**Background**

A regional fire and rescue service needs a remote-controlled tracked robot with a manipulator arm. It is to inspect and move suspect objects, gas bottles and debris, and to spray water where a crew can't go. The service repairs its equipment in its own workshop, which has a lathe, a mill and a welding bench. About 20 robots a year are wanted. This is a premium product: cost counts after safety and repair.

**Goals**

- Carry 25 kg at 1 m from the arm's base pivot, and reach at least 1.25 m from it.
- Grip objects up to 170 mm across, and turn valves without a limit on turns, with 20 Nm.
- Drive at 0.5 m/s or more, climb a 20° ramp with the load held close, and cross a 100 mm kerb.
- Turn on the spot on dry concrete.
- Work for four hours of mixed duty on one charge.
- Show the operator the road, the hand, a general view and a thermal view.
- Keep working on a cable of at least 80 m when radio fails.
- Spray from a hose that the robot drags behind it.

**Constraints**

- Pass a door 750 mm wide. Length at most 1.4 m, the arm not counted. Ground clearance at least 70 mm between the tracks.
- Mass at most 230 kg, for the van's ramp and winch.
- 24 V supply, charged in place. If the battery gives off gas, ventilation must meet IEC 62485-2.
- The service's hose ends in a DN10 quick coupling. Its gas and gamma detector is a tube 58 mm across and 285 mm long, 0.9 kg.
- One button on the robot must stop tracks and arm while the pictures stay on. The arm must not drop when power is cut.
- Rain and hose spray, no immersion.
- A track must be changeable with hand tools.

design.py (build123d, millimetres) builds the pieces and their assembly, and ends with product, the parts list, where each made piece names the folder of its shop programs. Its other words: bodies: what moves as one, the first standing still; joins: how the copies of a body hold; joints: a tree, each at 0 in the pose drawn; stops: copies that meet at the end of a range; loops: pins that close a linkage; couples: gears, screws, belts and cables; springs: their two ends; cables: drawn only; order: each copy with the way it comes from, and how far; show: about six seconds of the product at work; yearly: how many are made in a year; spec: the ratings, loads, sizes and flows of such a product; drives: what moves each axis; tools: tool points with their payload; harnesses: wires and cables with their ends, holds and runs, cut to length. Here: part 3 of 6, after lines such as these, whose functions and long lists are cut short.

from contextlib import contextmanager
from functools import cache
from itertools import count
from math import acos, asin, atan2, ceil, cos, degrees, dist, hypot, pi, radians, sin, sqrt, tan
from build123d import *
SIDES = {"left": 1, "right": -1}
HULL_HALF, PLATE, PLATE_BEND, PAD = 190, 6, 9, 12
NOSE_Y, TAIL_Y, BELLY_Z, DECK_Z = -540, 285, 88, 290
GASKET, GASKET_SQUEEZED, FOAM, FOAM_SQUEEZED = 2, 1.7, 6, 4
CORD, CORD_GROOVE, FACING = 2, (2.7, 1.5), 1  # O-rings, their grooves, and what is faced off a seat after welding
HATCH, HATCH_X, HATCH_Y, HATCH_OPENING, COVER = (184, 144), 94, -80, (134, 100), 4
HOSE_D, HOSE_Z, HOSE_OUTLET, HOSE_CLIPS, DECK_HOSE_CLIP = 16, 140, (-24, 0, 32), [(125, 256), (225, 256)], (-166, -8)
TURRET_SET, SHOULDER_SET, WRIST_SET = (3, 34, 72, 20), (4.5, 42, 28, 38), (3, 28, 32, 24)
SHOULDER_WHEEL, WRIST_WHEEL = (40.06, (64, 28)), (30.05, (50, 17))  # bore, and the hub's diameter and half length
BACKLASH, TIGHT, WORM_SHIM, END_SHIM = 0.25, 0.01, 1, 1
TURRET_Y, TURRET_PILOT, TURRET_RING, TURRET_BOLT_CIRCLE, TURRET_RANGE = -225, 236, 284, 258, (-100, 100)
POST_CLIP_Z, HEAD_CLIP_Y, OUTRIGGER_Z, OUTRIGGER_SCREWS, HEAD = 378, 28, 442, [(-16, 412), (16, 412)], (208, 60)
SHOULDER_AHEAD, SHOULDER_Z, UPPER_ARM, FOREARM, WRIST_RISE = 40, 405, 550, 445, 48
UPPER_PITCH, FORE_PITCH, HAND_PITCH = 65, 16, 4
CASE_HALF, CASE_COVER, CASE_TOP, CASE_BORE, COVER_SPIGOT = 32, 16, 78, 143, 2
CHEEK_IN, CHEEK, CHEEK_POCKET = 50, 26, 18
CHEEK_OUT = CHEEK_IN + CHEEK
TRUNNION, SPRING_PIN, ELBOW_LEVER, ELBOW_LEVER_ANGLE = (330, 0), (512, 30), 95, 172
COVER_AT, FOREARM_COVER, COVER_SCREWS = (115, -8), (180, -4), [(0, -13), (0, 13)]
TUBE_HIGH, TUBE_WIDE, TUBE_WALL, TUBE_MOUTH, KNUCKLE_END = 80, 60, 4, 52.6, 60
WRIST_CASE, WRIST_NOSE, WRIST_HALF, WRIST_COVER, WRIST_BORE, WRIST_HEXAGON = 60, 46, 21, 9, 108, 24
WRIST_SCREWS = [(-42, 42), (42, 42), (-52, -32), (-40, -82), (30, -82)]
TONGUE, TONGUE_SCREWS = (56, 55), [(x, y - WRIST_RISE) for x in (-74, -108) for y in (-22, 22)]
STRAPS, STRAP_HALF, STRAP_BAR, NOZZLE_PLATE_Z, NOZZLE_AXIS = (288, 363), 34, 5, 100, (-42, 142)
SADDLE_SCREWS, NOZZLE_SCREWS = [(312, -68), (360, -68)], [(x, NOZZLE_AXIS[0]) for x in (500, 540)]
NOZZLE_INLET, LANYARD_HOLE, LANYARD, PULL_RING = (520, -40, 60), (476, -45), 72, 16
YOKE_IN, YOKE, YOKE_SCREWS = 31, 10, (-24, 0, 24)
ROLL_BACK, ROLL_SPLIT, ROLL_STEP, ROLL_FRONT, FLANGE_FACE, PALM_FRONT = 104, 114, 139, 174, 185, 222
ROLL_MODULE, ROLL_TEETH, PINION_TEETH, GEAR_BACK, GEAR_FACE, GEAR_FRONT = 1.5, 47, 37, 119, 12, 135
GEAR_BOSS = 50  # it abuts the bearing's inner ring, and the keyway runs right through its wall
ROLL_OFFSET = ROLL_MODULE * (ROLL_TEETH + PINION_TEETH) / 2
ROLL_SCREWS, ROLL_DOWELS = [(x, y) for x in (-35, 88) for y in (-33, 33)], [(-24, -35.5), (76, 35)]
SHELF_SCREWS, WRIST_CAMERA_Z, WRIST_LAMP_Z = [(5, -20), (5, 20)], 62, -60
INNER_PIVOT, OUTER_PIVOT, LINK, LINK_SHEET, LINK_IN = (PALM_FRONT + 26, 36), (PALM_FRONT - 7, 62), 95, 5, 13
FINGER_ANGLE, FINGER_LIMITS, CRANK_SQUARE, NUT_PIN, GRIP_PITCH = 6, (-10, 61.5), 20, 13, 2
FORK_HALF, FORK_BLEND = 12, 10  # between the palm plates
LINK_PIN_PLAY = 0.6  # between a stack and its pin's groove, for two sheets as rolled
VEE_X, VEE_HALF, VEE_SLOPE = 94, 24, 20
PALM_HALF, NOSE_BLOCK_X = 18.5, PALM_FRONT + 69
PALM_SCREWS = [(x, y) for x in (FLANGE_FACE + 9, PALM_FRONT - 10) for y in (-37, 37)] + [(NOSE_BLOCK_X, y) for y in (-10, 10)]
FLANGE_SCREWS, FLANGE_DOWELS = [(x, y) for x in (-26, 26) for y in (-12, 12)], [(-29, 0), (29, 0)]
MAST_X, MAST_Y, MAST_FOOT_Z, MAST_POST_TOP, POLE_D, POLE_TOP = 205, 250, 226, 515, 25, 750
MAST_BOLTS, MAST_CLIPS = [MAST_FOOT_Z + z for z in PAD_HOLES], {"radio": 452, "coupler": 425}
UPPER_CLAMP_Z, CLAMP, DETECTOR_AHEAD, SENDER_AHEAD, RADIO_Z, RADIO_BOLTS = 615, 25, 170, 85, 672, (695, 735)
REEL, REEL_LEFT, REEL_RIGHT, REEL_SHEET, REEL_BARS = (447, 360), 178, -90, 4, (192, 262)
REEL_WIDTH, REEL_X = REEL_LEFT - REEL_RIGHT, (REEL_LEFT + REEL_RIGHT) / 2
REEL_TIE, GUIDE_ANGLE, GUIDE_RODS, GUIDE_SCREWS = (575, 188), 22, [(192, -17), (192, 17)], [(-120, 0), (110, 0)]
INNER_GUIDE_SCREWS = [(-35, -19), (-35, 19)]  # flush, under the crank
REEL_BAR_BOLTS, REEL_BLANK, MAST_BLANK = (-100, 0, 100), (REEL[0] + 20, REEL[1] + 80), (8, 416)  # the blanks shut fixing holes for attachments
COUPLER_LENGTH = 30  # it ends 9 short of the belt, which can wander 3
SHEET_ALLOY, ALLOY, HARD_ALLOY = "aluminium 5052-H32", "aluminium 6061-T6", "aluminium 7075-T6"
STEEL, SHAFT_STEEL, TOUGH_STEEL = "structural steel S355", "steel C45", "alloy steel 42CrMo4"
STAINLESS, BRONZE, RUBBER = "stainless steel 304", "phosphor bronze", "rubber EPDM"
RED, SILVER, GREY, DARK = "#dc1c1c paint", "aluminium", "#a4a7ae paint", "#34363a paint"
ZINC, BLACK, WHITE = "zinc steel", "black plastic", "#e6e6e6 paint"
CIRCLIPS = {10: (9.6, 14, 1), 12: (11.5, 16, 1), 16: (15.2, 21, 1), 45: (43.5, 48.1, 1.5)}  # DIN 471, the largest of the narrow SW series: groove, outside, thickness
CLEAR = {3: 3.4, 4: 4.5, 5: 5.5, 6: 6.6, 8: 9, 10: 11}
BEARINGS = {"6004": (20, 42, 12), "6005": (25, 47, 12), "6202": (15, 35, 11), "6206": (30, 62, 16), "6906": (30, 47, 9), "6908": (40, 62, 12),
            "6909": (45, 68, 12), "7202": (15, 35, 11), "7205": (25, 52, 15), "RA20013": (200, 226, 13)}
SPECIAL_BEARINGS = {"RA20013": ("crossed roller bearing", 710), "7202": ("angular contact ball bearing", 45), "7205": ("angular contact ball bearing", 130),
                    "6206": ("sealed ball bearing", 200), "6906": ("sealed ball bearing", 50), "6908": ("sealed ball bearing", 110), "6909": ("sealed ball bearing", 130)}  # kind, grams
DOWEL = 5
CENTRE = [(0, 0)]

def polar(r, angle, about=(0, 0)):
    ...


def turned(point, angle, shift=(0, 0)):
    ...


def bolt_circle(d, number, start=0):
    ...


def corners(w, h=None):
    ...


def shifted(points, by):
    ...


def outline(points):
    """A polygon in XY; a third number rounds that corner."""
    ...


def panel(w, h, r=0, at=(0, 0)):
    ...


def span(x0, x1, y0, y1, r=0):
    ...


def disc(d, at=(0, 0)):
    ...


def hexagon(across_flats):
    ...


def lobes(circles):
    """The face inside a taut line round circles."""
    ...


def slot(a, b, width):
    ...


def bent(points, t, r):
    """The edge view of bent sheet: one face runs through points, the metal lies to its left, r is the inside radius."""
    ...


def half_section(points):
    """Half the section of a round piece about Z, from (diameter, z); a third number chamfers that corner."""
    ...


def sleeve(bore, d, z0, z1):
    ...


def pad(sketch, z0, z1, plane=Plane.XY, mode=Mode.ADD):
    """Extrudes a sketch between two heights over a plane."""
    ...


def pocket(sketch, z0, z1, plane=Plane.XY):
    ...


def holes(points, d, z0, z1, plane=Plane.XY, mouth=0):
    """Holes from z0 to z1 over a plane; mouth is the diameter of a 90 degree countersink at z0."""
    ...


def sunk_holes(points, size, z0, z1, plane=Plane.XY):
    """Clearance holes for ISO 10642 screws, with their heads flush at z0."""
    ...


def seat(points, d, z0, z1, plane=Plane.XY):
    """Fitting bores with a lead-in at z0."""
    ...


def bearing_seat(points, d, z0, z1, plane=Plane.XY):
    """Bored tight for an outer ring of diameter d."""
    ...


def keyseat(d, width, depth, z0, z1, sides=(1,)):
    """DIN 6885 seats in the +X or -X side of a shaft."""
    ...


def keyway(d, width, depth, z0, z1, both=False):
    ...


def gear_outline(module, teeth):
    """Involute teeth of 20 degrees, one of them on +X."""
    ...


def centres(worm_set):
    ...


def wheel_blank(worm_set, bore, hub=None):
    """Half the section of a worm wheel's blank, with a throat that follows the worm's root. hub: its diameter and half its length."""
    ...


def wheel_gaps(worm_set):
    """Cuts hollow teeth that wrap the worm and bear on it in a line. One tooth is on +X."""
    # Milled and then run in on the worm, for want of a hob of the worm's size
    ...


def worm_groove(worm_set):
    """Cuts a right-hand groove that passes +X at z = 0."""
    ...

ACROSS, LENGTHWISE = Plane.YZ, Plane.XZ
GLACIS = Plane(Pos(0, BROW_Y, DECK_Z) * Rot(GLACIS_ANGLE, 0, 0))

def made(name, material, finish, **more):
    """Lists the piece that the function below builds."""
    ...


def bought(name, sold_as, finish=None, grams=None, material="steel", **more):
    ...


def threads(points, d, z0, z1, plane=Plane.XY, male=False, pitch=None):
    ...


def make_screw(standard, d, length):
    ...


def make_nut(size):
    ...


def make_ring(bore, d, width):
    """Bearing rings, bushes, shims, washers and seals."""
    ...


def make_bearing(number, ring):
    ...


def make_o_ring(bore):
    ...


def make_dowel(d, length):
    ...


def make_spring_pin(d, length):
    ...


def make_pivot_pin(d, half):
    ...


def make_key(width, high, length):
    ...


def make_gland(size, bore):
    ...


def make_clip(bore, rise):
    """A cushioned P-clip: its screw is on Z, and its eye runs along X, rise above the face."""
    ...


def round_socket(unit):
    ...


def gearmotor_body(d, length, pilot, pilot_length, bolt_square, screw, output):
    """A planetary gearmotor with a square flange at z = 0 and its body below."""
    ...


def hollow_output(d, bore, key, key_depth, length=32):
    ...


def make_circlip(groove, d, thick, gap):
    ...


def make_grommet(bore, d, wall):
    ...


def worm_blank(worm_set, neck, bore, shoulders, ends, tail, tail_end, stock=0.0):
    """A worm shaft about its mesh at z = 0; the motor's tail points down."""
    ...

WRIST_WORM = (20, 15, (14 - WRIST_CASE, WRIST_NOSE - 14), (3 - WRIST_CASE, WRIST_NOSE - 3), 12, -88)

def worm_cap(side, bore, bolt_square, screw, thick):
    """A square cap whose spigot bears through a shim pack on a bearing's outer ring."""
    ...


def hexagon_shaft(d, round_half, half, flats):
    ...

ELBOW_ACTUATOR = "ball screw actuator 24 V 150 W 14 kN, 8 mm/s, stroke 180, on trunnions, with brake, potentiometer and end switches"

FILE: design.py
@bought("Elbow rod", ELBOW_ACTUATOR, "chrome", 700)
def make_elbow_rod():
    with BuildPart() as rod:
        pad(disc(22), -291, -24, Plane.YZ)
        pad(lobes([(0, 0, 15), (-26, 0, 7)]), -8, 8)
        holes(CENTRE, 16.05, -8, 8)
    return rod.part


@made("Elbow pin", TOUGH_STEEL, "steel")
def make_elbow_pin():
    half = CHEEK_OUT - 6.3
    with BuildPart() as pin:
        revolve(half_section([(0, -half), (25, -half, 1), (25, half, 1), (0, half)]), Axis.Z)
        for s in (-1, 1):
            holes(CENTRE, 8, s * half, s * (half - 20))
    return pin.part


@made("Elbow spacer", SHAFT_STEEL, "steel")
def make_elbow_spacer():  # takes the caps' clamping force from inner ring to inner ring
    with BuildPart() as spacer:
        revolve(half_section([(25.2, -30, 0.5), (31, -30), (31, 30), (25.2, 30, 0.5)]), Axis.Z)
    return spacer.part


@made("Elbow ring", ALLOY, SILVER)
def make_elbow_ring():
    with BuildPart() as ring:
        revolve(half_section([(25.1, 42), (31, 42), (31, 43), (78, 43, 1), (78, CHEEK_IN), (25.1, CHEEK_IN)]), Axis.Z)
    return ring.part


# ---------------------------------------------------------------- forearm
LEVER_TIP = polar(ELBOW_LEVER, ELBOW_LEVER_ANGLE)
FOREARM_CLIPS, WRIST_CLIP, LEAD_CLIP, LEAD_HOLE = [(115, 8), (220, 8)], (318, 12), (115, -12), (190, FOREARM_COVER[1])


@made("Knuckle", ALLOY, RED)
def make_knuckle():
    high, wide = TUBE_HIGH / 2, TUBE_WIDE / 2
    inside = TUBE_WALL + 0.2
    with BuildPart() as knuckle:
        pad(lobes([(0, 0, high), (*LEVER_TIP, 17)]), -20, 20)
        pad(disc(TUBE_HIGH) + span(0, KNUCKLE_END, -high, high), -wide, wide)
        Cylinder(high - 1, 84)
        pad(span(KNUCKLE_END, KNUCKLE_END + 15, inside - high, high - inside), inside - wide, wide - inside)
        pocket(span(-120, -18, -11.5, 11.5, 10.5), -50, 50, Plane.XZ)  # fork for the actuator's rod
        pocket(span(-120, 52, -11.5, 11.5, 10.5), 0, 50, Plane.XZ)
        holes([LEVER_TIP], 16, -20, 20)
        holes(CENTRE, 41, -42, 42)
        for s in (-1, 1):
            bearing_seat(CENTRE, 47, s * 42, s * 30)  # 6005 bearing
    return knuckle.part


@made("Forearm tube", ALLOY, RED)
def make_forearm_tube():
    wide = TUBE_WIDE / 2
    with BuildPart() as tube:
        pad(panel(TUBE_HIGH, TUBE_WIDE) - panel(TUBE_HIGH - 2 * TUBE_WALL, TUBE_WIDE - 2 * TUBE_WALL), KNUCKLE_END, FOREARM - WRIST_CASE, Plane.YZ)
        pocket(panel(TUBE_HIGH - 2 * TUBE_WALL - 0.4, TUBE_MOUTH, 8.2), FOREARM - WRIST_CASE - TONGUE[0] - 2, FOREARM - WRIST_CASE, Plane.YZ)  # milled for the tongues
        for s in (-1, 1):
            sunk_holes(shifted(TONGUE_SCREWS, (FOREARM, WRIST_RISE)), 5, s * wide, s * (wide - TUBE_WALL))
        holes(FOREARM_CLIPS + [WRIST_CLIP], 4, wide, 0)
        holes([LEAD_CLIP] + shifted(COVER_SCREWS, FOREARM_COVER), 4, -wide, 0)
        holes([LEAD_HOLE], 20, -wide, 0)
    return tube.part


WRIST_FOOT = -WRIST_RISE - TUBE_HIGH / 2
WRIST_LINE = [(-WRIST_CASE, WRIST_FOOT), (WRIST_NOSE, WRIST_FOOT, 3), (WRIST_NOSE, -36, 11), (WRIST_CASE, -24, 20), (WRIST_CASE, 58, 40), (-WRIST_CASE, 58, 40)]
WRIST_MOTOR, WRIST_MOTOR_LENGTH = "geared DC motor 24 V 90 W 40:1 with spring brake and multi-turn absolute encoder, hollow output 12, IP66", 170


@made("Wrist case", ALLOY, RED)
def make_wrist_case():
    worm = [(-centres(WRIST_SET), 0)]
    with BuildPart() as case:
        pad(outline(WRIST_LINE), -WRIST_HALF, WRIST_HALF)
        pocket(disc(WRIST_BORE), -WRIST_HALF, WRIST_HALF)  # packed with grease for life
        pocket(span(-34, 24, -80.5, -30, 7), -WRIST_HALF, WRIST_HALF)
        for s, face, inside in ((-1, -WRIST_CASE, -26), (1, WRIST_NOSE, 16)):
            bearing_seat(worm, 35, face, inside, Plane.YZ)  # 7202 bearing
            holes(shifted(corners(34), worm[0]), 3, face, face - s * 10, Plane.YZ)
            holes(WRIST_SCREWS, 4, s * WRIST_HALF, s * (WRIST_HALF - 12))
    return case.part


def wrist_cover(s):
    length, high = TONGUE
    pad(outline(WRIST_LINE), 0, s * WRIST_COVER)
    pad(panel(length + 10, high, 4, (5 - WRIST_CASE - length / 2, -WRIST_RISE)), 0, s * (TUBE_MOUTH / 2 - 0.05 - WRIST_HALF))
    pad(disc(WRIST_BORE - 0.06), 0, -s * COVER_SPIGOT)
    bearing_seat(CENTRE, 47, -s * COVER_SPIGOT, s * 7)  # 6906 bearing
    holes(CENTRE, 42, 0, s * WRIST_COVER)
    sunk_holes(WRIST_SCREWS, 4, s * WRIST_COVER, 0)
    holes(TONGUE_SCREWS, 5, 0, s * WRIST_COVER)


@made("Left wrist cover", HARD_ALLOY, RED)
def make_left_wrist_cover():
    with BuildPart() as cover:
        wrist_cover(-1)
    return cover.part


@made("Right wrist cover", HARD_ALLOY, RED)
def make_right_wrist_cover():
    with BuildPart() as cover:
        wrist_cover(1)
    return cover.part


@made("Wrist worm", TOUGH_STEEL, "steel")
def make_wrist_worm():
    with BuildPart() as worm:
        revolve(worm_blank(WRIST_SET, *WRIST_WORM), Axis.Z)
        keyseat(12, 4, 2.5, -85, -65)
        worm_groove(WRIST_SET)
    return worm.part


@made("Wrist worm cap", ALLOY, SILVER)
def make_wrist_worm_cap():
    with BuildPart() as cap:
        worm_cap(42, 35, 34, 3, 5)
        holes(CENTRE, 22, 0, 5)
    return cap.part


@bought("Grease cap", "end cover seal NBR 22x4", "black rubber", 3, "rubber NBR")
def make_grease_cap():
    with BuildPart() as cap:
        revolve(half_section([(0, 0), (22.2, 0, 0.5), (22.2, 4), (0, 4)]), Axis.Z)
    return cap.part


@made("Wrist wheel", BRONZE, "bronze")
def make_wrist_wheel():
    with BuildPart() as wheel:
        revolve(wheel_blank(WRIST_SET, *WRIST_WHEEL), Axis.Z)
        keyway(30, 8, 3.3, -WRIST_HALF, WRIST_HALF, both=True)
        wheel_gaps(WRIST_SET)
    return wheel.part


@made("Wrist shaft", TOUGH_STEEL, ZINC)
def make_wrist_shaft():
    with BuildPart() as shaft:
        hexagon_shaft(30 + TIGHT, YOKE_IN, YOKE_IN + YOKE - 0.5, WRIST_HEXAGON)
        keyseat(30, 8, 4, -16, 16, (1, -1))
    return shaft.part


@bought("Wrist motor", WRIST_MOTOR, "black paint", 1000)
def make_wrist_motor():
    with BuildPart() as motor:
        gearmotor_body(41, WRIST_MOTOR_LENGTH, 35, 3, 34, 3, 24)
    return motor.part


@bought("Wrist output", WRIST_MOTOR, "steel", 80)
def make_wrist_output():
    with BuildPart() as output:
        hollow_output(24, 12, 4, 1.8)
    return output.part


STRAP_LEGS = [(0, -STRAP_HALF), (0, STRAP_HALF)]


@bought("U-bolt", "square U-bolt M6, 62 x 102", ZINC, 60, threads=threads(STRAP_LEGS, 6, -36, -56, Plane.XZ, male=True))
def make_u_bolt():
    bow = -TUBE_HIGH / 2 - 9
    with BuildPart() as bolt:
        with BuildLine():
            FilletPolyline((0, 56, -STRAP_HALF), (0, bow, -STRAP_HALF), (0, bow, STRAP_HALF), (0, 56, STRAP_HALF), radius=4)
        with BuildSketch(Plane((0, 56, -STRAP_HALF), z_dir=(0, 1, 0))):
            Circle(3)
        sweep()
    return bolt.part


@made("Strap bar", STAINLESS, "stainless steel")
def make_strap_bar():
    with BuildPart() as bar:
        pad(slot(*STRAP_LEGS, 15), 0, STRAP_BAR)
        holes(STRAP_LEGS, CLEAR[6], 0, STRAP_BAR)
    return bar.part


@made("Nozzle saddle", SHEET_ALLOY, DARK)
def make_nozzle_saddle():
    under = -TUBE_HIGH / 2
    with BuildPart() as saddle:
        pad(bent([(under, -STRAP_HALF - 10), (under, NOZZLE_PLATE_Z), (-86, NOZZLE_PLATE_Z)], 6, 9), STRAPS[0] - 10, STRAPS[1] + 9, Plane.YZ)
        holes([(x, z) for x in STRAPS for _, z in STRAP_LEGS], 8, -under, 6 - under, Plane.XZ)
        holes(SADDLE_SCREWS, 6, NOZZLE_PLATE_Z - 6, NOZZLE_PLATE_Z)
    return saddle.part


@made("Nozzle plate", SHEET_ALLOY, RED)
def make_nozzle_plate():
    with BuildPart() as plate:
        pad(outline([(298, -52, 4), (298, -77, 4), (350, -87, 10), (594, -64, 4), (594, -38, 4), (520, -15, 20), (400, -29, 20)]), 0, 6)
        holes(SADDLE_SCREWS + NOZZLE_SCREWS + [LANYARD_HOLE], CLEAR[6], 0, 6)
    return plate.part


NOZZLE, NOZZLE_FOOT = "water mist nozzle DN10 with horn, strainer cap and swivel elbow", NOZZLE_PLATE_Z + 6 - NOZZLE_AXIS[1]


@bought("Nozzle", NOZZLE, "black paint", 650, "aluminium", threads=threads([(x, 0) for x, _ in NOZZLE_SCREWS], 6, NOZZLE_FOOT, NOZZLE_FOOT + 14))
def make_nozzle():
    with BuildPart() as nozzle:
        revolve(outline([(455, 5), (455, 11), (485, 11), (485, 19), (565, 19), (580, 32), (640, 34), (640, 31), (590, 27), (590, 9), (615, 9), (615, 5)]), Axis.X)
        pad(span(488, 552, -10, 10, 3), NOZZLE_FOOT, -12)
        holes([(x, 0) for x, _ in NOZZLE_SCREWS], 6, NOZZLE_FOOT, NOZZLE_FOOT + 14)
        pad(disc(22, (NOZZLE_INLET[0], 0)), 10, 24)
        holes([(NOZZLE_INLET[0], 0)], 9, 0, 24)
    return nozzle.part


@bought("Nozzle cap", NOZZLE, "brass", 170, "brass")
def make_nozzle_cap():
    with BuildPart() as cap:
        pad(disc(22), 420, 455, Plane.YZ)
        pad(hexagon(27), 424, 438, Plane.YZ)
        pad(disc(42), 445, 451, Plane.YZ)
        holes(CENTRE, 10, 426, 455, Plane.YZ)
    return cap.part


@bought("Nozzle union", NOZZLE, "chrome", 120, "brass")
def make_nozzle_union():
    x, y, z = NOZZLE_INLET
    with BuildPart() as union:
        pad(disc(15, (x, 0)), 24, z)
        pad(Pos(x, 0) * hexagon(19), 24, 34)
        pad(panel(19, 19, 3, (x, 0)), z - 9.5, z + 9.5)
        pad(disc(15, (x, z)), 0, -y, LENGTHWISE)
        pad(disc(HOSE_D + 4, (x, z)), 18, -y, LENGTHWISE)  # the hose's ferrule
        holes([(x, 0)], 9, 24, z + 6)
        holes([(x, z)], 10, 0, -y, LENGTHWISE)
    return union.part


@bought("Pull ring", f"brass ring {PULL_RING} x 3", "brass", 2, "brass")
def make_pull_ring():
    with BuildPart() as ring:
        Torus((PULL_RING - 3) / 2, 1.5)
    return ring.part


# ---------------------------------------------------------------- wrist roll; Z runs along the hand, X to the robot's left
ROLL_LINE = span(-42, 96, -41, 41, 9)
ROLL_MOTOR, ROLL_MOTOR_AT = "DC motor 24 V 40 W with 353:1 planetary gearhead, spring brake and magnetic encoder, IP66", (ROLL_OFFSET, 0)
YOKE_BOLTS = [(s * (YOKE_IN + YOKE / 2), y) for s in (-1, 1) for y in YOKE_SCREWS]
HAND_CLIP, SHELF_CLIP, PINION_SPAN = (ROLL_BACK - 14, -10), (38, -9), (GEAR_BACK - 2, GEAR_BACK + GEAR_FACE + 1)


@made("Yoke plate", HARD_ALLOY, SILVER)
def make_yoke_plate():
    with BuildPart() as plate:
        pad(outline([(-26, -25, 22), (ROLL_BACK, -32), (ROLL_BACK, 32), (-26, 25, 22)]), 0, YOKE)
        pocket(hexagon(WRIST_HEXAGON), 0, YOKE)
        holes([(y, YOKE / 2) for y in YOKE_SCREWS], 5, ROLL_BACK, ROLL_BACK - 15, Plane.YZ)
        holes([HAND_CLIP], 4, 0, YOKE)
    return plate.part


@made("Roll plate", ALLOY, SILVER)
def make_roll_plate():
    with BuildPart() as plate:
        pad(ROLL_LINE, ROLL_BACK, ROLL_SPLIT)
        holes([ROLL_MOTOR_AT], 28, ROLL_BACK, ROLL_SPLIT)
        holes(shifted(corners(34), ROLL_MOTOR_AT), 3, ROLL_BACK, ROLL_SPLIT)
        sunk_holes(YOKE_BOLTS, 5, ROLL_SPLIT, ROLL_BACK)
        holes(ROLL_SCREWS, 5, ROLL_BACK, ROLL_SPLIT)
        seat(ROLL_DOWELS, DOWEL - TIGHT, ROLL_SPLIT, ROLL_BACK)
        holes(CENTRE, 12.6, ROLL_BACK, ROLL_SPLIT)  # slip ring
        holes(CENTRE, 26, ROLL_BACK, ROLL_BACK + 6)
        pocket(span(-3.5, 3.5, 0, 45), ROLL_BACK, ROLL_BACK + 6)
        holes([(x, ROLL_BACK + z) for z, x in SHELF_SCREWS], 4, -41, -29, Plane.XZ)
    return plate.part

@made("Roll housing", ALLOY, SILVER)
def make_roll_housing():
    with BuildPart() as housing:
        pad(ROLL_LINE, ROLL_SPLIT, ROLL_STEP)
        pad(disc(78), ROLL_STEP, ROLL_FRONT)
        pocket(lobes([(0, 0, 38), (*ROLL_MOTOR_AT, 30.5)]), ROLL_SPLIT, GEAR_FRONT - 1)
        holes(CENTRE, 63, ROLL_SPLIT, ROLL_FRONT)
        bearing_seat(CENTRE, 68, GEAR_FRONT - 1, GEAR_FRONT + 12)  # 6909 bearings
        bearing_seat(CENTRE, 68, ROLL_FRONT, ROLL_FRONT - 12)
        holes(ROLL_SCREWS, CLEAR[5], ROLL_SPLIT, ROLL_STEP)
        seat(ROLL_DOWELS, DOWEL + 0.03, ROLL_SPLIT, ROLL_STEP)
    return housing.part


RING_END = ROLL_BACK + 18


@made("Roll spindle", STAINLESS, "stainless steel")
def make_roll_spindle():
    back, (groove, _, clip) = ROLL_SPLIT + 0.5, CIRCLIPS[45]
    with BuildPart() as spindle:
        revolve(half_section([(20, back, 0.5), (44.97, back, 0.5), (44.97, GEAR_BACK - clip - 0.1), (groove, GEAR_BACK - clip - 0.1), (groove, GEAR_BACK), (44.97, GEAR_BACK),
                              (44.97, GEAR_FRONT), (45 + TIGHT, GEAR_FRONT + 1), (45 + TIGHT, ROLL_FRONT), (51, ROLL_FRONT), (51, ROLL_FRONT + 1), (70, ROLL_FRONT + 1),
                              (70, FLANGE_FACE, 0.5), (34, FLANGE_FACE, 0.5), (34, RING_END), (20, RING_END)]), Axis.Z)
        keyseat(45, 6, 3.5, GEAR_BACK + 1, GEAR_FRONT - 1)
        holes(FLANGE_SCREWS, 5, ROLL_FRONT + 1, FLANGE_FACE)
        holes(FLANGE_DOWELS, DOWEL - TIGHT, ROLL_FRONT + 1, FLANGE_FACE)
    return spindle.part


@made("Roll gear", TOUGH_STEEL, "steel")
def make_roll_gear():
    with BuildPart() as gear:
        pad(gear_outline(ROLL_MODULE, ROLL_TEETH), GEAR_BACK, GEAR_BACK + GEAR_FACE)
        pad(disc(GEAR_BOSS), GEAR_BACK + GEAR_FACE, GEAR_FRONT)
        holes(CENTRE, 45, GEAR_BACK, GEAR_FRONT)
        keyway(45, 6, 2.8, GEAR_BACK, GEAR_FRONT)
    return gear.part


@made("Roll pinion", TOUGH_STEEL, "steel")
def make_roll_pinion():
    with BuildPart() as gear:
        pad(gear_outline(ROLL_MODULE, PINION_TEETH), *PINION_SPAN)
        holes(CENTRE, 11.98, *PINION_SPAN)
        keyway(12, 4, 1.8, *PINION_SPAN)
    return gear.part


@bought("Roll motor", ROLL_MOTOR, SILVER, 930, "aluminium")
def make_roll_motor():
    with BuildPart() as motor:
        gearmotor_body(41, 172, 28, 3, 34, 3, 16)
        pad(outline([(x, y) for a in range(4) for x, y in (turned((20.5, -9), 90 * a), turned((20.5, 9), 90 * a))]) - disc(30), -72, -6)
        round_socket("Roll motor")
    return motor.part


@bought("Roll output", ROLL_MOTOR, "steel", 60)
def make_roll_output():
    with BuildPart() as shaft:
        revolve(half_section([(0, -32), (16, -32), (16, 13), (12, 13), (12, 28, 0.5), (0, 28)]), Axis.Z)
        keyseat(12, 4, 2.5, 13.3, 27.3)
    return shaft.part


SLIP_RING = "capsule slip ring 12.5 mm, 2 x 5 A"


@bought("Slip ring", SLIP_RING, BLACK, 12, "PA6")
def make_slip_ring():
    with BuildPart() as stator:
        revolve(half_section([(0, 0.5), (24, 0.5), (24, 6), (12.5, 6), (12.5, 14), (8.1, 14), (8.1, 8), (0, 8)]), Axis.Z)
    return stator.part


@bought("Slip ring rotor", SLIP_RING, BLACK, 3, "PA6")
def make_slip_ring_rotor():
    with BuildPart() as rotor:
        revolve(sleeve(0, 8, 8.05, RING_END - ROLL_BACK), Axis.Z)
    return rotor.part


@made("Rotor driver", RUBBER, "black rubber")
def make_rotor_driver():  # turns the slip ring's rotor, and yields to its run-out
    with BuildPart() as washer:
        revolve(sleeve(7.6, 20.4, RING_END - 3, RING_END), Axis.Z)
    return washer.part


# On the shelf X is measured from the back of the roll plate.
SHELF_CAMERA, SHELF_LAMP = [(x, -WRIST_CAMERA_Z) for x in (10, 34)], [(x, -WRIST_LAMP_Z) for x in (-40, -16)]


@made("Wrist shelf", SHEET_ALLOY, SILVER)
def make_wrist_shelf():
    with BuildPart() as shelf:
        pad(outline([(-2, -76, 4), (44, -76, 4), (44, 74, 4), (-50, 74, 4), (-50, 46, 4), (-2, 46, 4), (-2, 7), (12, 7, 3), (12, -7, 3), (-2, -7)]), 0, 4)
        holes(SHELF_SCREWS, CLEAR[4], 0, 4)
        sunk_holes(SHELF_CAMERA + SHELF_LAMP, 4, 0, 4)
        holes([SHELF_CLIP], 4, 0, 4)
    return shelf.part


@bought("Wrist camera", "bullet camera 12 V 2 W, IP67", SILVER, 190, "aluminium", threads=threads(SHELF_CAMERA, 4, 0, 8))
def make_wrist_camera():
    eye = (-WRIST_CAMERA_Z, 21)
    with BuildPart() as camera:
        pad(disc(40, eye), -6, 70, Plane.YZ)
        pad(slot(*SHELF_CAMERA, 16), 0, 6)
        pad(panel(43, 42, 9, (eye[0], eye[1] + 1)), 16, 46, Plane.YZ)  # its clamp
        holes([eye], 28, 70, 66, Plane.YZ)
        holes(SHELF_CAMERA, 4, 0, 8)
        round_socket("Wrist camera")
    return camera.part


@made("Lens hood", ALLOY, RED)
def make_lens_hood():
    with BuildPart() as hood:
        revolve(half_section([(40.1, 0, 0.5), (46, 0), (46, 14, 1), (34, 14), (34, 10), (40.1, 10)]), Axis.Z)
    return hood.part


@bought("Spot lamp", "LED spot lamp 12 V 5 W, IP67", GREY, 210, "aluminium", threads=threads(SHELF_LAMP, 4, 0, 8))
def make_spot_lamp():
    eye = (-WRIST_LAMP_Z, 19)
    with BuildPart() as lamp:
        pad(disc(32, eye), -80, 30, Plane.YZ)
        pad(disc(37, eye), -80, -54, Plane.YZ)
        pad(disc(37, eye), 28, 58, Plane.YZ)
        pad(slot(*SHELF_LAMP, 16), 0, 8)
        holes([eye], 30, 58, 54, Plane.YZ)
        holes(SHELF_LAMP, 4, 0, 8)
        round_socket("Spot lamp")
    return lamp.part


# ---------------------------------------------------------------- gripper; X runs along the hand, Z is up
GRIP_MOTOR = "DC motor 24 V 26 W, 32 x 42, on an 89:1 planetary gearhead, 32 x 42, with coupling sleeve 8 with flat"
GRIP_MOTOR_LENGTH, GRIP_MOTOR_SCREWS, THRUST_BEARING = 84, bolt_circle(25, 4, 45), (8.05, 21, 4)


def nut_place(angle):
    """Where the nut stands when the links lean out by this angle."""
    return INNER_PIVOT[0] + (INNER_PIVOT[1] - NUT_PIN) * tan(radians(angle - CRANK_SQUARE))


@made("Palm block", ALLOY, SILVER)
def make_palm_block():
    with BuildPart() as block:
        pad(panel(90, 2 * PALM_HALF), FLANGE_FACE, PALM_FRONT, Plane.YZ)
        holes(CENTRE, 32.2, FLANGE_FACE, PALM_FRONT - 6, Plane.YZ)
        holes(CENTRE, 16, FLANGE_FACE, PALM_FRONT, Plane.YZ)
        sunk_holes(GRIP_MOTOR_SCREWS, 3, PALM_FRONT, PALM_FRONT - 6, Plane.YZ)
        holes(FLANGE_SCREWS, CLEAR[5], FLANGE_FACE, PALM_FRONT, Plane.YZ)
        holes(FLANGE_SCREWS, 10, PALM_FRONT - 6, PALM_FRONT, Plane.YZ)
        seat(FLANGE_DOWELS, DOWEL + 0.03, FLANGE_FACE, PALM_FRONT, Plane.YZ)
        for s in (-1, 1):
            holes(PALM_SCREWS[:4], 5, s * PALM_HALF, s * (PALM_HALF - 15))
    return block.part


@made("Palm plate", HARD_ALLOY, SILVER)
def make_palm_plate():
    edge = [(FLANGE_FACE + 1, 46, 3), (OUTER_PIVOT[0] - 11, 74, 8), (OUTER_PIVOT[0] + 11, 74, 8), (INNER_PIVOT[0] + 14, 46, 12), (NOSE_BLOCK_X + 9, 18, 6)]
    ends = [nut_place(a) for a in FINGER_LIMITS]
    with BuildPart() as plate:
        pad(outline([(x, -y, r) for x, y, r in edge] + edge[::-1]), 0, LINK_SHEET)
        sunk_holes(PALM_SCREWS, 5, LINK_SHEET, 0)
        for s in (-1, 1):
            holes([(x, s * y) for x, y in (INNER_PIVOT, OUTER_PIVOT)], 8, 0, LINK_SHEET)
            pocket(slot((ends[0], s * NUT_PIN), (ends[1], s * NUT_PIN), 6.3), 0, LINK_SHEET)
    return plate.part


@made("Nose block", BRONZE, "bronze")
def make_nose_block():
    """It guides the grip screw's end, and takes its thrust both ways on two bearings."""
    with BuildPart() as block:
        pad(panel(14, 32, at=(NOSE_BLOCK_X, 0)), -PALM_HALF, PALM_HALF)
        holes(CENTRE, 8, NOSE_BLOCK_X - 7, NOSE_BLOCK_X + 7, Plane.YZ)
        for s in (-1, 1):
            holes(PALM_SCREWS[4:], 5, s * PALM_HALF, s * (PALM_HALF - 15))
    return block.part


SCREW_ENDS = (PALM_FRONT + 4.1, NOSE_BLOCK_X - 7.05 - THRUST_BEARING[2])
OPENING_BEARING = NOSE_BLOCK_X + 7
SCREW_TIP = OPENING_BEARING + THRUST_BEARING[2] + 12


@made("Grip screw", TOUGH_STEEL, ZINC, threads=threads(CENTRE, 12, SCREW_ENDS[0], SCREW_ENDS[1] - 7, male=True, pitch=GRIP_PITCH)
      + threads(CENTRE, 8, OPENING_BEARING + 2, SCREW_TIP, male=True))
def make_grip_screw():  # Tr 12 x 2 to DIN 103, which locks itself; a lock nut on its tip sets the end play to 0.05
    back, front = SCREW_ENDS
    with BuildPart() as screw:
        revolve(half_section([(0, back - 13), (7.96, back - 13, 0.5), (7.96, back), (12, back, 1), (12, front - 7), (9.2, front - 7), (9.2, front - 3),
                              (20, front - 3), (20, front), (7.95, front), (7.95, SCREW_TIP, 0.8), (0, SCREW_TIP)]), Axis.Z)
        pocket(span(2.95, 5, -5, 5), back - 13, back - 1)
    return screw.part


@made("Grip nut", BRONZE, "bronze", threads=threads(CENTRE, 12, -8, 8, Plane.YZ, pitch=GRIP_PITCH))
def make_grip_nut():
    with BuildPart() as nut:
        Box(16, 40, 2 * LINK_IN - 0.4)
        holes(CENTRE, 12, -8, 8, Plane.YZ)
        holes([(0, -NUT_PIN), (0, NUT_PIN)], 6, -LINK_IN, LINK_IN)
    return nut.part


@bought("Grip motor", GRIP_MOTOR, "black paint", 380, threads=threads(GRIP_MOTOR_SCREWS, 3, 0, -7))
def make_grip_motor():
    with BuildPart() as motor:
        revolve(half_section([(0, -GRIP_MOTOR_LENGTH), (32, -GRIP_MOTOR_LENGTH, 1), (32, 0, 0.5), (14.1, 0), (14.1, -8.1), (0, -8.1)]), Axis.Z)
        holes(GRIP_MOTOR_SCREWS, 3, 0, -7)
    return motor.part


@bought("Grip output", GRIP_MOTOR, "steel", 15)
def make_grip_output():  # the screw floats in it by 1 each way, so that the gearhead takes torque only
    with BuildPart() as output:
        revolve(half_section([(0, -8), (14, -8), (14, 9), (8, 9), (8, -4), (0, -4)]), Axis.Z)
        pad(span(3, 5, -4, 4), -4, 8)
    return output.part


@made("Outer link", STAINLESS, "stainless steel")
def make_outer_link():
    with BuildPart() as link:
        pad(slot((0, 0), (LINK, 0), 18), 0, LINK_SHEET)
        holes(CENTRE, 11, 0, LINK_SHEET)
        holes([(LINK, 0)], 8, 0, LINK_SHEET)
    return link.part


@made("Crank link", STAINLESS, "stainless steel")
def make_crank_link():
    fork = Rot(0, 0, -90 - CRANK_SQUARE)
    with BuildPart() as link:
        pad(slot((0, 0), (LINK, 0), 18), 0, LINK_SHEET)
        side = [(-10, FORK_HALF, FORK_HALF), (33, FORK_HALF, 5)]  # the round heel clears the outer link when the jaws are shut
        pad(fork * outline([(x, -y, r) for x, y, r in side] + side[::-1]), 0, LINK_SHEET)
        fillet(link.edges().filter_by(Axis.Z).sort_by_distance((FORK_HALF, -FORK_HALF, 0))[0], FORK_BLEND)
        pocket(fork * slot((22, 0), (40, 0), 6.2), 0, LINK_SHEET)
        holes(CENTRE, 11, 0, LINK_SHEET)
        holes([(LINK, 0)], 8, 0, LINK_SHEET)
    return link.part


@made("Link spacer", BRONZE, "bronze")
def make_link_spacer():
    with BuildPart() as spacer:
        end = [(15, LINK_IN), (11.04, LINK_IN), (11.04, LINK_IN + LINK_SHEET + 0.4, 0.4), (8, LINK_IN + LINK_SHEET + 0.4)]
        revolve(half_section([(p[0], -p[1], *p[2:]) for p in end[::-1]] + end), Axis.Z)
    return spacer.part


def link_pin(half):
    """A headed pin through a stack 2 x half thick, with a groove for a DIN 6799 clip."""
    low = -half - LINK_PIN_PLAY
    revolve(half_section([(0, low - 3), (7.96, low - 3, 0.5), (7.96, low - 0.8), (6, low - 0.8), (6, low), (7.96, low), (7.96, half), (12, half), (12, half + 2, 0.5), (0, half + 2)]), Axis.Z)


@made("Palm pin", SHAFT_STEEL, ZINC)
def make_palm_pin():
    with BuildPart() as pin:
        link_pin(PALM_HALF + LINK_SHEET)
    return pin.part


@made("Finger pin", SHAFT_STEEL, ZINC)
def make_finger_pin():
    with BuildPart() as pin:
        link_pin(LINK_IN + LINK_SHEET)
    return pin.part


FINGER_PINS = [(0, 0), (OUTER_PIVOT[0] - INNER_PIVOT[0], OUTER_PIVOT[1] - INNER_PIVOT[1])]
JAW_PAD = 4
JAW = JAW_PAD - polar(LINK, FINGER_LIMITS[0], INNER_PIVOT)[1]
VEE = (VEE_X, JAW + VEE_HALF * tan(radians(VEE_SLOPE)))
JAW_PADS = [place for s in (-1, 1) for place in (Pos(VEE_X + s * (VEE_HALF + 12), JAW), Pos(*VEE) * Rot(0, 0, -s * VEE_SLOPE) * Pos(s * 14.4, 0))]
GRIP_REACH = polar(LINK, FINGER_ANGLE, INNER_PIVOT)[0] + VEE_X


@made("Finger", ALLOY, SILVER)
def make_finger():
    with BuildPart() as finger:
        pad(outline([(-50, 28, 7), (-8, -10, 10), (45, JAW), (VEE_X - VEE_HALF, JAW), (*VEE, 9), (VEE_X + VEE_HALF, JAW),
                     (142, JAW), (142, -4, 5), (30, 34, 30), (-38, 37, 7)]), -23, 23)
        for s in (-1, 1):
            pocket(span(-60, 13, -30, 50), s * (LINK_IN - 0.1), s * 23)
        pocket(span(30, 100, -13, 13, 6), 2, -50, Plane.XZ)
        holes(FINGER_PINS, 8, -23, 23)
    return finger.part


@made("Jaw pad", "rubber NBR", "dark grey rubber")
def make_jaw_pad():
    with BuildPart() as jaw_pad:
        pad(panel(22, 44, 2), 0, JAW_PAD)
    return jaw_pad.part


@bought("Bottle", "water bottle 0.5 l", "#dfe8f2 plastic", 520, "PET", prop=True)
def make_bottle():
    with BuildPart() as bottle:
        revolve(Plane.XZ * outline([(0, -68), (33, -68, 10), (33, 76, 30), (13, 104, 6), (13, 122), (0, 122)]), Axis.Z)
    return bottle.part


@bought("Bottle cap", "water bottle 0.5 l", "#2a7de1 plastic", 2, "PP", prop=True)
def make_bottle_cap():
    with BuildPart() as cap:
        revolve(half_section([(26, 109), (31, 109), (31, 126, 1), (0, 126), (0, 122), (26, 122)]), Axis.Z)
    return cap.part


# ---------------------------------------------------------------- mast; the origin is on the pole's axis at the floor
POLE_FOOT, POST_DEPTH = MAST_POST_TOP - 50, 45
SENDER_SCREWS = [(0, -SENDER_AHEAD - 20), (0, -SENDER_AHEAD + 20)]


@made("Mast post", ALLOY, RED)
def make_mast_post():
    half = MAST_X - HULL_HALF
    with BuildPart() as post:
        pad(panel(2 * half, POST_DEPTH), min(MAST_BOLTS) - 18, MAST_POST_TOP)
        holes(CENTRE, POLE_D, MAST_POST_TOP, POLE_FOOT)  # the pole is h9 bar, left bare where it stands in this socket
        sunk_holes([(0, z) for z in MAST_BOLTS], 10, half, -half, ACROSS)
        holes([(0, POLE_FOOT + 25)], 6, 0, 30, LENGTHWISE)
        holes([MAST_BLANK], 4, POST_DEPTH / 2, POST_DEPTH / 2 - 10, LENGTHWISE)
        holes([(0, z) for z in MAST_CLIPS.values()], 4, -half, 10 - half, ACROSS)
    return post.part


@made("Mast pole", ALLOY, RED)
def make_mast_pole():
    with BuildPart() as pole:
        revolve(sleeve(0, POLE_D, POLE_FOOT, POLE_TOP), Axis.Z)
        holes([(0, z) for z in RADIO_BOLTS], CLEAR[5], -15, 15, ACROSS)
    return pole.part


@made("Lower mast arm", ALLOY, "#6f737b paint")
def make_lower_mast_arm():
    with BuildPart() as arm:
        pad(lobes([(0, 0, 22), (0, -SENDER_AHEAD - 20, 14)]), 0, CLAMP)
        holes(CENTRE, POLE_D + 0.3, 0, CLAMP)
        holes(SENDER_SCREWS, CLEAR[5], 0, CLAMP)
        holes([(0, CLAMP / 2)], 6, 0, -30, LENGTHWISE)
    return arm.part


@made("Upper mast arm", ALLOY, "#6f737b paint")
def make_upper_mast_arm():
    with BuildPart() as arm:
        pad(lobes([(0, 0, 22), (0, -DETECTOR_AHEAD, 37)]), 0, CLAMP)
        holes(CENTRE, POLE_D + 0.3, 0, CLAMP)
        holes([(0, -DETECTOR_AHEAD)], 58.3, 0, CLAMP)
        holes([(0, -SENDER_AHEAD)], 46, 0, CLAMP)
        holes([(0, CLAMP / 2)], 6, 0, -30, LENGTHWISE)
        holes([(0, CLAMP / 2)], 6, DETECTOR_AHEAD, DETECTOR_AHEAD + 40, LENGTHWISE)
    return arm.part


@bought("Star knob", "star knob 25 with stud M6 x 14", BLACK, 10, threads=threads(CENTRE, 6, 0, -14, male=True))
def make_star_knob():
    with BuildPart() as knob:
        revolve(half_section([(0, -14), (6, -14, 0.6), (6, 0), (12, 0), (12, 8), (25, 8, 1), (25, 17, 2), (0, 17)]), Axis.Z)
        holes(bolt_circle(28, 6), 8, 8, 17)
    return knob.part


@bought("Detector", "gas and gamma detector 12 V 2 W, CAN, 58 x 285", GREY, 900, "aluminium")
def make_detector():
    with BuildPart() as detector:
        revolve(half_section([(0, 488), (22, 488), (22, 503), (58, 503, 2), (58, 788, 2), (0, 788)]), Axis.Z)
        for z in (520, 780):
            revolve(sleeve(56, 60, z, z + 1), Axis.Z, mode=Mode.SUBTRACT)  # the end caps' seams
        for angle in range(0, 360, 45):
            pad(disc(5, (0, 513)), 27, 30.5, ACROSS.rotated((0, 0, angle)))  # the foot's screws
        round_socket("Detector")
    return detector.part


@bought("Video sender", "video transmitter 12 V 6 W with radome aerial", "#c4c7cc paint", 480, "aluminium", threads=threads(SENDER_SCREWS, 5, 0, 12))
def make_video_sender():
    with BuildPart() as sender:
        pad(panel(44, 78, 4, (0, -SENDER_AHEAD)), 0, 72)
        pad(disc(44, (0, -SENDER_AHEAD)), 72, 160)
        holes(shifted(bolt_circle(45, 10), (0, -SENDER_AHEAD)), 6, 112, 152)
        holes(SENDER_SCREWS, 5, 0, 12)
        round_socket("Video sender")
    return sender.part


RADIO_FIXING, RADIO, AERIAL_AT = [(0, z) for z in RADIO_BOLTS], "radio modem 12 V 5 W with aerial, CAN, IP66", (35, 22)


@bought("Radio", RADIO, GREY, 520, "aluminium", threads=threads(RADIO_FIXING, 5, POLE_D / 2, POLE_D / 2 + 12, ACROSS))
def make_radio():
    with BuildPart() as radio:
        pad(panel(45, 80, 4, AERIAL_AT), RADIO_Z, RADIO_Z + 106)
        pad(panel(48, 83, 5, AERIAL_AT), RADIO_Z + 106, RADIO_Z + 110)
        pad(span(-16, 14, -15, 15, 3), POLE_TOP, POLE_TOP + 12)  # the lug that sits on the pole
        pocket(Pos(AERIAL_AT[1], RADIO_Z + 53) * (panel(82, 106) - panel(78, 104)), 47, 48, ACROSS)  # the lid's seam
        holes(RADIO_FIXING, 5, POLE_D / 2, POLE_D / 2 + 12, ACROSS)
        round_socket("Radio")
    return radio.part


@bought("Radio aerial", RADIO, "#2f9fe6 plastic", 35, "PVC")
def make_radio_aerial():
    with BuildPart() as aerial:
        revolve(half_section([(0, 0), (13, 0), (13, 100, 2), (6, 100), (6, 152, 1), (0, 152)]), Axis.Z)
    return aerial.part


# ---------------------------------------------------------------- tether reel
BAR_Y = TAIL_Y + 10
TETHER_IN, HUB_SCREWS, HUB_HEXAGON, CRANK = 70, bolt_circle(42, 4, 45), 17, 88
DRUM_HALF, CORE_SCREWS = REEL_WIDTH / 2 - 12, bolt_circle(152, 4, 45)


@made("Reel cheek", SHEET_ALLOY, RED)
def make_reel_cheek():
    y, z = REEL
    with BuildPart() as plate:
        pad(lobes([(TAIL_Y + 7, 178, 6), (y + 134, 184, 12), (y, z, 150), (TAIL_Y + 7, 300, 6)]), 0, REEL_SHEET)
        holes([REEL], 23, 0, REEL_SHEET)
        holes([REEL_TIE] + [(BAR_Y, h) for h in REEL_BARS], CLEAR[8], 0, REEL_SHEET)
        holes([turned(p, GUIDE_ANGLE, REEL) for p in GUIDE_SCREWS + INNER_GUIDE_SCREWS] + [REEL_BLANK], 4, 0, REEL_SHEET)
    return plate.part


JOINT_SCREWS = [(-25, 0), (25, 0)]


@made("Guide arm", SHEET_ALLOY, RED)
def make_guide_arm():
    with BuildPart() as arm:
        pad(span(-145, 205, -29, 29, 5), 0, REEL_SHEET)
        holes(CENTRE, 23.5, 0, REEL_SHEET)
        holes(GUIDE_SCREWS, CLEAR[4], 0, REEL_SHEET)
        sunk_holes(INNER_GUIDE_SCREWS, 4, REEL_SHEET, 0)
        holes(GUIDE_RODS, CLEAR[5], 0, REEL_SHEET)
        holes(JOINT_SCREWS, 4, 0, REEL_SHEET)
    return arm.part


def tapped_ends(half, size, depth):
    for s in (-1, 1):
        holes(CENTRE, size, s * half, s * (half - depth))


@made("Reel bar", ALLOY, RED)
def make_reel_bar():
    with BuildPart() as bar:
        Box(20, 20, REEL_WIDTH)
        tapped_ends(REEL_WIDTH / 2, 8, 22)
        holes([(0, z) for z in REEL_BAR_BOLTS], CLEAR[5], -10, 10, Plane.YZ)
    return bar.part


@made("Reel rod", ALLOY, SILVER)
def make_reel_rod():
    with BuildPart() as rod:
        Cylinder(10, REEL_WIDTH)
        tapped_ends(REEL_WIDTH / 2, 8, 22)
    return rod.part


@made("Guide rod", STAINLESS, "stainless steel")
def make_guide_rod():
    with BuildPart() as rod:
        Cylinder(6, REEL_WIDTH + 2 * REEL_SHEET)
        tapped_ends(REEL_WIDTH / 2 + REEL_SHEET, 5, 14)
    return rod.part


@made("Reel core", ALLOY, RED)
def make_reel_core():
    with BuildPart() as core:
        revolve(sleeve(144, 160, -DRUM_HALF, DRUM_HALF), Axis.Z)
        for s in (-1, 1):
            holes(CORE_SCREWS, 4, s * DRUM_HALF, s * (DRUM_HALF - 16))
        holes([(0, TETHER_IN)], 12, 60, 90, Plane.YZ)
    return core.part


@made("Reel flange", SHEET_ALLOY, RED)
def make_reel_flange():
    with BuildPart() as flange:
        revolve(sleeve(24, 288, 0, 5), Axis.Z)
        holes(bolt_circle(96, 4), 36, 0, 5)
        sunk_holes(CORE_SCREWS + HUB_SCREWS, 4, 5, 0)
    return flange.part


JOURNAL_END, HUB_END = 21, 31


def reel_hub_section():
    return half_section([(8, -8), (54, -8, 1), (54, 0), (23.95, 0), (23.95, 10.3, 0.5), (19.95, 10.3), (19.95, HUB_END, 0.5), (8, HUB_END)])


@made("Reel hub", ALLOY, SILVER)
def make_reel_hub():
    """z = 0 is the drum flange's inner face. The right hub takes the crank; the left one leads the tether out to the slip ring."""
    with BuildPart() as hub:
        revolve(reel_hub_section(), Axis.Z)
        pocket(disc(22) - hexagon(HUB_HEXAGON), JOURNAL_END, HUB_END)
        holes(HUB_SCREWS, 4, -8, 0)
    return hub.part


@bought("Reel bush", "flanged plain bush 20 x 23 x 9.5", BLACK, 3, "acetal (POM)")
def make_reel_bush():
    with BuildPart() as bush:
        revolve(half_section([(20.1, -1.5), (30, -1.5), (30, 0), (23, 0), (23, 8, 0.5), (20.1, 8)]), Axis.Z)
    return bush.part


@made("Drag washer", "felt", "dark grey felt")
def make_drag_washer():  # squeezed by 1, it keeps the drum from running on with about 0.5 N m
    with BuildPart() as washer:
        revolve(sleeve(30.2, 52, -8, 0), Axis.Z)
    return washer.part


@made("Reel crank", ALLOY, RED)
def make_reel_crank():
    with BuildPart() as crank:
        pad(lobes([(0, 0, 18), (CRANK, 0, 11)]), JOURNAL_END, HUB_END)
        pocket(Rot(0, 0, 30) * hexagon(HUB_HEXAGON + 0.2), JOURNAL_END, HUB_END)
        holes([(CRANK, 0)], 8, JOURNAL_END, HUB_END)
        holes([(0, (JOURNAL_END + HUB_END) / 2)], 5, -19, 0, ACROSS)
    return crank.part


@bought("Crank handle", "tapered handle 22 x 65 with stud M8", BLACK, 40, threads=threads(CENTRE, 8, 0, -10, male=True))
def make_crank_handle():
    with BuildPart() as handle:
        revolve(half_section([(0, -10), (8, -10, 0.6), (8, 0), (16, 0), (22, 65, 4), (0, 65)]), Axis.Z)
    return handle.part


@bought("Tether cable", "control cable 9 mm, 100 m, in a coil", "#26282c rubber", 7500, "PVC")
def make_tether_cable():
    turns = 22
    step = 2 * DRUM_HALF / turns
    crest = [p for k in range(turns) for p in ((133, (k * step) - DRUM_HALF), (140, (k + 0.5) * step - DRUM_HALF, 4.5))]
    with BuildPart() as coil:
        revolve(Plane.XZ * outline([(80, -DRUM_HALF), *crest, (133, DRUM_HALF), (80, DRUM_HALF)]), Axis.Z)
    return coil.part


COUPLER_UNIT = "sealed two-way slip ring with line modem for CAN and video, 12 V 2 W, IP66"


@bought("Reel slip ring", COUPLER_UNIT, "brass", 25, "brass")
def make_reel_slip_ring():  # the rotor; it floats on the hub's hexagon
    with BuildPart() as rotor:
        revolve(sleeve(0, 26, 2, 22), Axis.Z)
        pocket(hexagon(HUB_HEXAGON + 0.2), 2, 12)
    return rotor.part


@bought("Reel coupler", COUPLER_UNIT, DARK, 130, "aluminium")
def make_reel_coupler():
    with BuildPart() as coupler:
        pad(slot(*JOINT_SCREWS, 16), 0, 4.5)
        revolve(half_section([(0, 0), (38, 0), (38, COUPLER_LENGTH, 3), (0, COUPLER_LENGTH)]), Axis.Z)
        holes(CENTRE, 22, 0, 2)
        pocket(disc(26.1), 1.95, 22.05)
        holes(JOINT_SCREWS, CLEAR[4], 0, 4.5)
        round_socket("Reel coupler")
    return coupler.part


# ---------------------------------------------------------------- fitting together
# Each put() places copies, gives them to a body and makes a step of the order of assembly.
PLACES, STOCK, BODIES, JOINS, JOINTS, ORDER, FITTED = {}, {}, {}, [], [], [], []
STOPS, LOOPS, COUPLES, SPRINGS, DRIVES, HOLDS = [], [], [], [], [], {}
OPEN_BODIES, OPEN_STEPS = ["hull"], [ORDER]
X, Y, Z = Vector(1, 0, 0), Vector(0, 1, 0), Vector(0, 0, 1)
FLIP, ALONG_X = Rot(180, 0, 0), Plane.YZ.location


def point(frame, *at):
    return [round(v, 3) for v in (frame * Pos(*at or (0, 0, 0))).position]


def way(frame, direction=Z):
    return [round(v, 5) for v in (frame * Pos(Vector(direction).normalized())).position - frame.position]


def side_view(x, y, z):
    """X aft, Y up, Z to the left."""
    return Pos(x, y, z) * ACROSS.location


def outward(s, x, y, z):
    """Y up, and Z away from the robot's middle on side s."""
    return side_view(s * x, y, z) * Rot(0, 90 - 90 * s, 0)


def facing(s):
    return Rot(90 - 90 * s, 0, 0)


@contextmanager
def body(name):
    OPEN_BODIES.append(name)
    yield name
    OPEN_BODIES.pop()


@contextmanager
def group(name, comes_from, travel, **more):
    """What is put inside is built aside first."""
    OPEN_STEPS.append([])
    yield
    steps = OPEN_STEPS.pop()
    OPEN_STEPS[-1] += [{"group": name, "steps": steps}, {"put": ["@" + name], "from": comes_from, "travel": travel, **more}]


def put(name, place, comes_from=Z, travel=40, on=None, with_last=False, **more):
    """comes_from is in the piece's own frame."""
    PLACES.setdefault(name, []).append(place)
    copy = f"{name}-{len(PLACES[name])}"
    BODIES.setdefault(on or OPEN_BODIES[-1], []).append(copy)
    FITTED.append(copy)
    if with_last:
        OPEN_STEPS[-1][-1]["put"].append(copy)
    else:
        moves = {} if "in_place" in more or "path" in more else {"from": way(place, comes_from), "travel": travel}
        OPEN_STEPS[-1].append({"put": [copy], **moves, **more})
    return copy


def join(how, copy, *others):
    JOINS.extend([copy, other, how] for other in others)
    return copy


def stock(name, sold_as, maker, *sizes, **more):
    """Lists a standard part that one function builds in several sizes."""
    bought(name, sold_as, **more)
    STOCK[name] = lambda: maker(*sizes)
    return name


def screws(size, frame, points=CENTRE, z=0, **more):
    """Screws with their heads at z, put in along the frame's -Z."""
    # All go in with thread locker, which also seals the holes tapped through the hull; it is no listed join
    standard, thread = size.split()
    d, length = map(int, thread[1:].split("x"))
    kind = {"ISO4762": "Cap screw", "ISO7380": "Button screw", "ISO10642": "Sunk screw", "ISO4017": "Bolt", "ISO4026": "Set screw"}[standard]
    name = stock(f"{kind} {thread}", size, make_screw, standard, d, length)
    head = facing(more.pop("side", 1))
    return [put(name, frame * Pos(*p, z) * head, travel=length + 2, with_last=k > 0, **more) for k, p in enumerate(points)]


def nut(size, place, **more):
    return put(stock(f"Lock nut {size}", f"ISO7040 {size}", make_nut, f"ISO7040 {size}"), place, travel=14, **more)


def spring_pin(d, length, middle, *pressed_in, **more):
    """Drawn as fitted; it is 0.3 larger when free."""
    name = stock(f"Spring pin {d}x{length}", f"heavy coiled spring pin ISO 8748 {d}x{length}", make_spring_pin, d, length, finish="blackened steel", grams=round(0.005 * d * d * length))
    return join("press", put(name, middle * Pos(0, 0, -length / 2), travel=length + 5, **more), *pressed_in)


def circlip(d, place, travel, shaft):
    groove, outside, thick = CIRCLIPS[d]
    name = stock(f"Circlip {d}", f"circlip {'SW' if d > 40 else 'DIN 471'} {d}x{thick}", make_circlip, groove, outside, thick, d / 7, finish="blackened steel",
                 grams=round(0.0062 * (outside ** 2 - groove ** 2) * thick, 1), flexible=d < 40)
    join("snap", put(name, place, -Z, travel), shaft)


def pivot_pin(d, half, middle):
    """A headed pin and its circlip, through a fork 2 x half wide."""
    name = stock(f"Pivot pin {d}", f"hardened clevis pin {d} h9, grip {2 * half}, grooved", make_pivot_pin, d, half, finish=ZINC, grams=round(0.015 * d * d * half))
    pin = put(name, middle, travel=2 * half + 8)
    circlip(d, middle * Pos(0, 0, -half - 0.3 - CIRCLIPS[d][2]), 6, pin)


def key(width, high, length, shaft, seat_floor, z, on_shaft, **more):
    size = f"{width}x{high}x{length}"
    name = stock(f"Key {size}", f"parallel key DIN 6885 A {size}", make_key, width, high, length, finish="steel", grams=ceil(0.0074 * width * high * length))
    return join("press", put(name, shaft * Pos(seat_floor, 0, z), X, 10, **more), on_shaft)


def dowels(frame, points, z, pressed_in):
    """They stand half out of the face at z."""
    for k, at in enumerate(points):
        name = stock(f"Dowel {DOWEL}x16", f"ISO2338 {DOWEL}x16", make_dowel, DOWEL, 16)
        join("press", put(name, frame * Pos(*at, z - 8), travel=12, with_last=k > 0), pressed_in)


def o_ring(bore, face):
    """Its groove lies under the face."""
    put(stock(f"O-ring {bore}x{CORD}", f"ORING {bore}x{CORD}", make_o_ring, bore), face * Pos(0, 0, -CORD_GROOVE[1] / 2), travel=15)


def ring(kind, sold_as, bore, d, width, place, travel=40, on=None, **look):
    size, look = f"{bore:.0f}x{d:g}x{width:g}", {"finish": "steel", "grams": round(0.0062 * (d * d - bore * bore) * width, 1), **look}
    return put(stock(f"{kind} {size}", f"{sold_as} {size}", make_ring, bore, d, width, **look), place, travel=travel, on=on)


def sealed_screws(size, frame, points, z=0):
    """Screws through the hull's skin, each on a bonded seal."""
    bore, d = {"M6": (6.7, 11), "M8": (8.7, 14)}[size.split()[1].split("x")[0]]
    for at in points:
        ring("Sealing washer", "steel washer with bonded lip", bore, d, 1, frame * Pos(*at, z), 10, finish=ZINC)
    screws(size, frame, points, z + 1)


def bush(bore, d, width, place, seat_in):
    return join("press", ring("Bush", "bronze plain bush ISO 4379", bore, d, width, place, finish="bronze", material="bronze", grams=round(0.0069 * (d * d - bore * bore) * width)), seat_in)


def seal(bore, d, width, place, seat_in, travel=40):
    return join("press", ring("Seal", "rotary shaft lip seal NBR", bore, d, width, place, travel, finish="black rubber", material="rubber NBR", grams=20), seat_in)


def shim_pack(bore, d, place):
    """Made up after measuring the stack, to leave the worm 0 to 0.03 of end play."""
    sold_as = f"pack of shim rings DIN 988 {bore}x{d}, 0.6 to 1.6 in steps of 0.025"
    put(stock(f"Shim pack {bore}x{d}", sold_as, make_ring, bore, d - 0.2, END_SHIM, finish="steel", grams=round(0.0062 * (d * d - bore * bore) * END_SHIM)), place, travel=15)


def e_clip(place):
    return put(stock("E-clip 6", "DIN6799 6", make_circlip, 6, 12, 0.7, 5.1, flexible=True), place, -X, 10)


def bearing(number, place, inner_body, outer_body, travel=40):
    """Both rings, put in along the place's -Z. Gives their names, inner first."""
    bore, d, width = BEARINGS[number]
    kind, grams = SPECIAL_BEARINGS.get(number, (None, 0))
    sold_as = f"{kind} {number} {bore}x{d}x{width}" if kind else f"BEARING {number}"
    return [put(stock(f"Bearing {number} {part}", sold_as, make_bearing, number, part, finish=kind and "steel", grams=round(share * grams)), place,
                travel=travel, on=on, with_last=part == "outer") for part, on, share in (("inner", inner_body, 0.3), ("outer", outer_body, 0.7))]


def seat_rings(rings, shaft, housing):
    for inner, outer in rings:
        join("press", inner, shaft)
        join("press", outer, housing)


def joint(name, on, frame, kind="hinge", axis=Z, moves=None, **more):
    JOINTS.append({"name": name, "type": kind, "on": on, "moves": moves or name, "at": point(frame), "axis": way(frame, axis), **more})
    return name


def drive(name, fixed, moving, rated, peak, speed, brake=True):
    DRIVES.append({"joint": name, "by": [fixed, moving], "rated": rated, "peak": peak, "speed": speed, "brake": brake})


def from_pose(limits, pose):
    return [limit - pose for limit in limits]


def clip(hold, bore, rise, place, **more):
    """A P-clip and its screw; the harnesses know it as hold."""
    name = stock(f"Cable clip {bore:g}x{rise:g}", f"cushioned P-clip {bore:g} mm, eye {rise:g} high", make_clip, bore, rise, finish=BLACK, material="PA6", grams=3)
    HOLDS[hold] = {"by": put(name, place, travel=8, **more), "at": point(place, 0, bore / 2 + 6, rise), "along": way(place, X)}
    screws("ISO7380 M4x6", place, z=2, **more)


def gland(hold, size, bore, place):
    name = stock(f"Gland M{size} for {bore:g}", f"cable gland M{size} x 1.5 for {bore:g} mm, IP68", make_gland, size, bore, finish="chrome", material="brass", grams=size,
                 threads=threads(CENTRE, size, 0, -8, male=True, pitch=1.5))
    HOLDS[hold] = {"by": put(name, place, travel=10), "at": point(place, 0, 0, 8), "along": way(place)}


def grommet(bore, d, wall, place, hole_in):
    name = stock(f"Grommet {d}x{wall}", f"sealing grommet {d} mm for a wall of {wall}", make_grommet, bore, d, wall, finish="black rubber", material="rubber EPDM", grams=2)
    join("press", put(name, place, travel=wall + 3), hole_in)


WORLD = Location()
TURRET = Pos(0, TURRET_Y, 0)
SHOULDER = outward(-1, 0, TURRET_Y - SHOULDER_AHEAD, SHOULDER_Z)
UPPER = SHOULDER * Rot(0, 0, UPPER_PITCH)
ELBOW_BEND, WRIST_BEND = FORE_PITCH - UPPER_PITCH, HAND_PITCH - FORE_PITCH
FORE = UPPER * Pos(UPPER_ARM, 0) * Rot(0, 0, ELBOW_BEND)
WRIST = FORE * Pos(FOREARM, WRIST_RISE)
HAND = WRIST * Rot(0, 0, WRIST_BEND)
ROLL, PALM = HAND * Rot(0, 90, 0), HAND * Rot(-90, 0, 0)
SHELF = PALM * Pos(ROLL_BACK, 0, 41)
MAST = Pos(MAST_X, MAST_Y, 0)
HEADS_AT = {side: TURRET * Pos(s * HEAD[0], HEAD[1], OUTRIGGER_Z) for side, s in SIDES.items()}
HATCHES = {side: GLACIS.location * Pos(s * HATCH_X, HATCH_Y, GASKET_SQUEEZED) for side, s in SIDES.items()}
SIDE_PLATES = {"left": "Left side-1", "right": "Right side-1"}


def on_tail(x, z, out=0):
    """Y down, and Z aft."""
    return Pos(x, TAIL_Y + out, z) * Rot(-90, 0, 0)


HOSE_COUPLING = on_tail(0, HOSE_Z, PAD)


def fit_vent(frame, wall, **more):
    put("Vent", frame)
    put("Vent nut", frame * Pos(0, 0, -wall) * FLIP, **more)
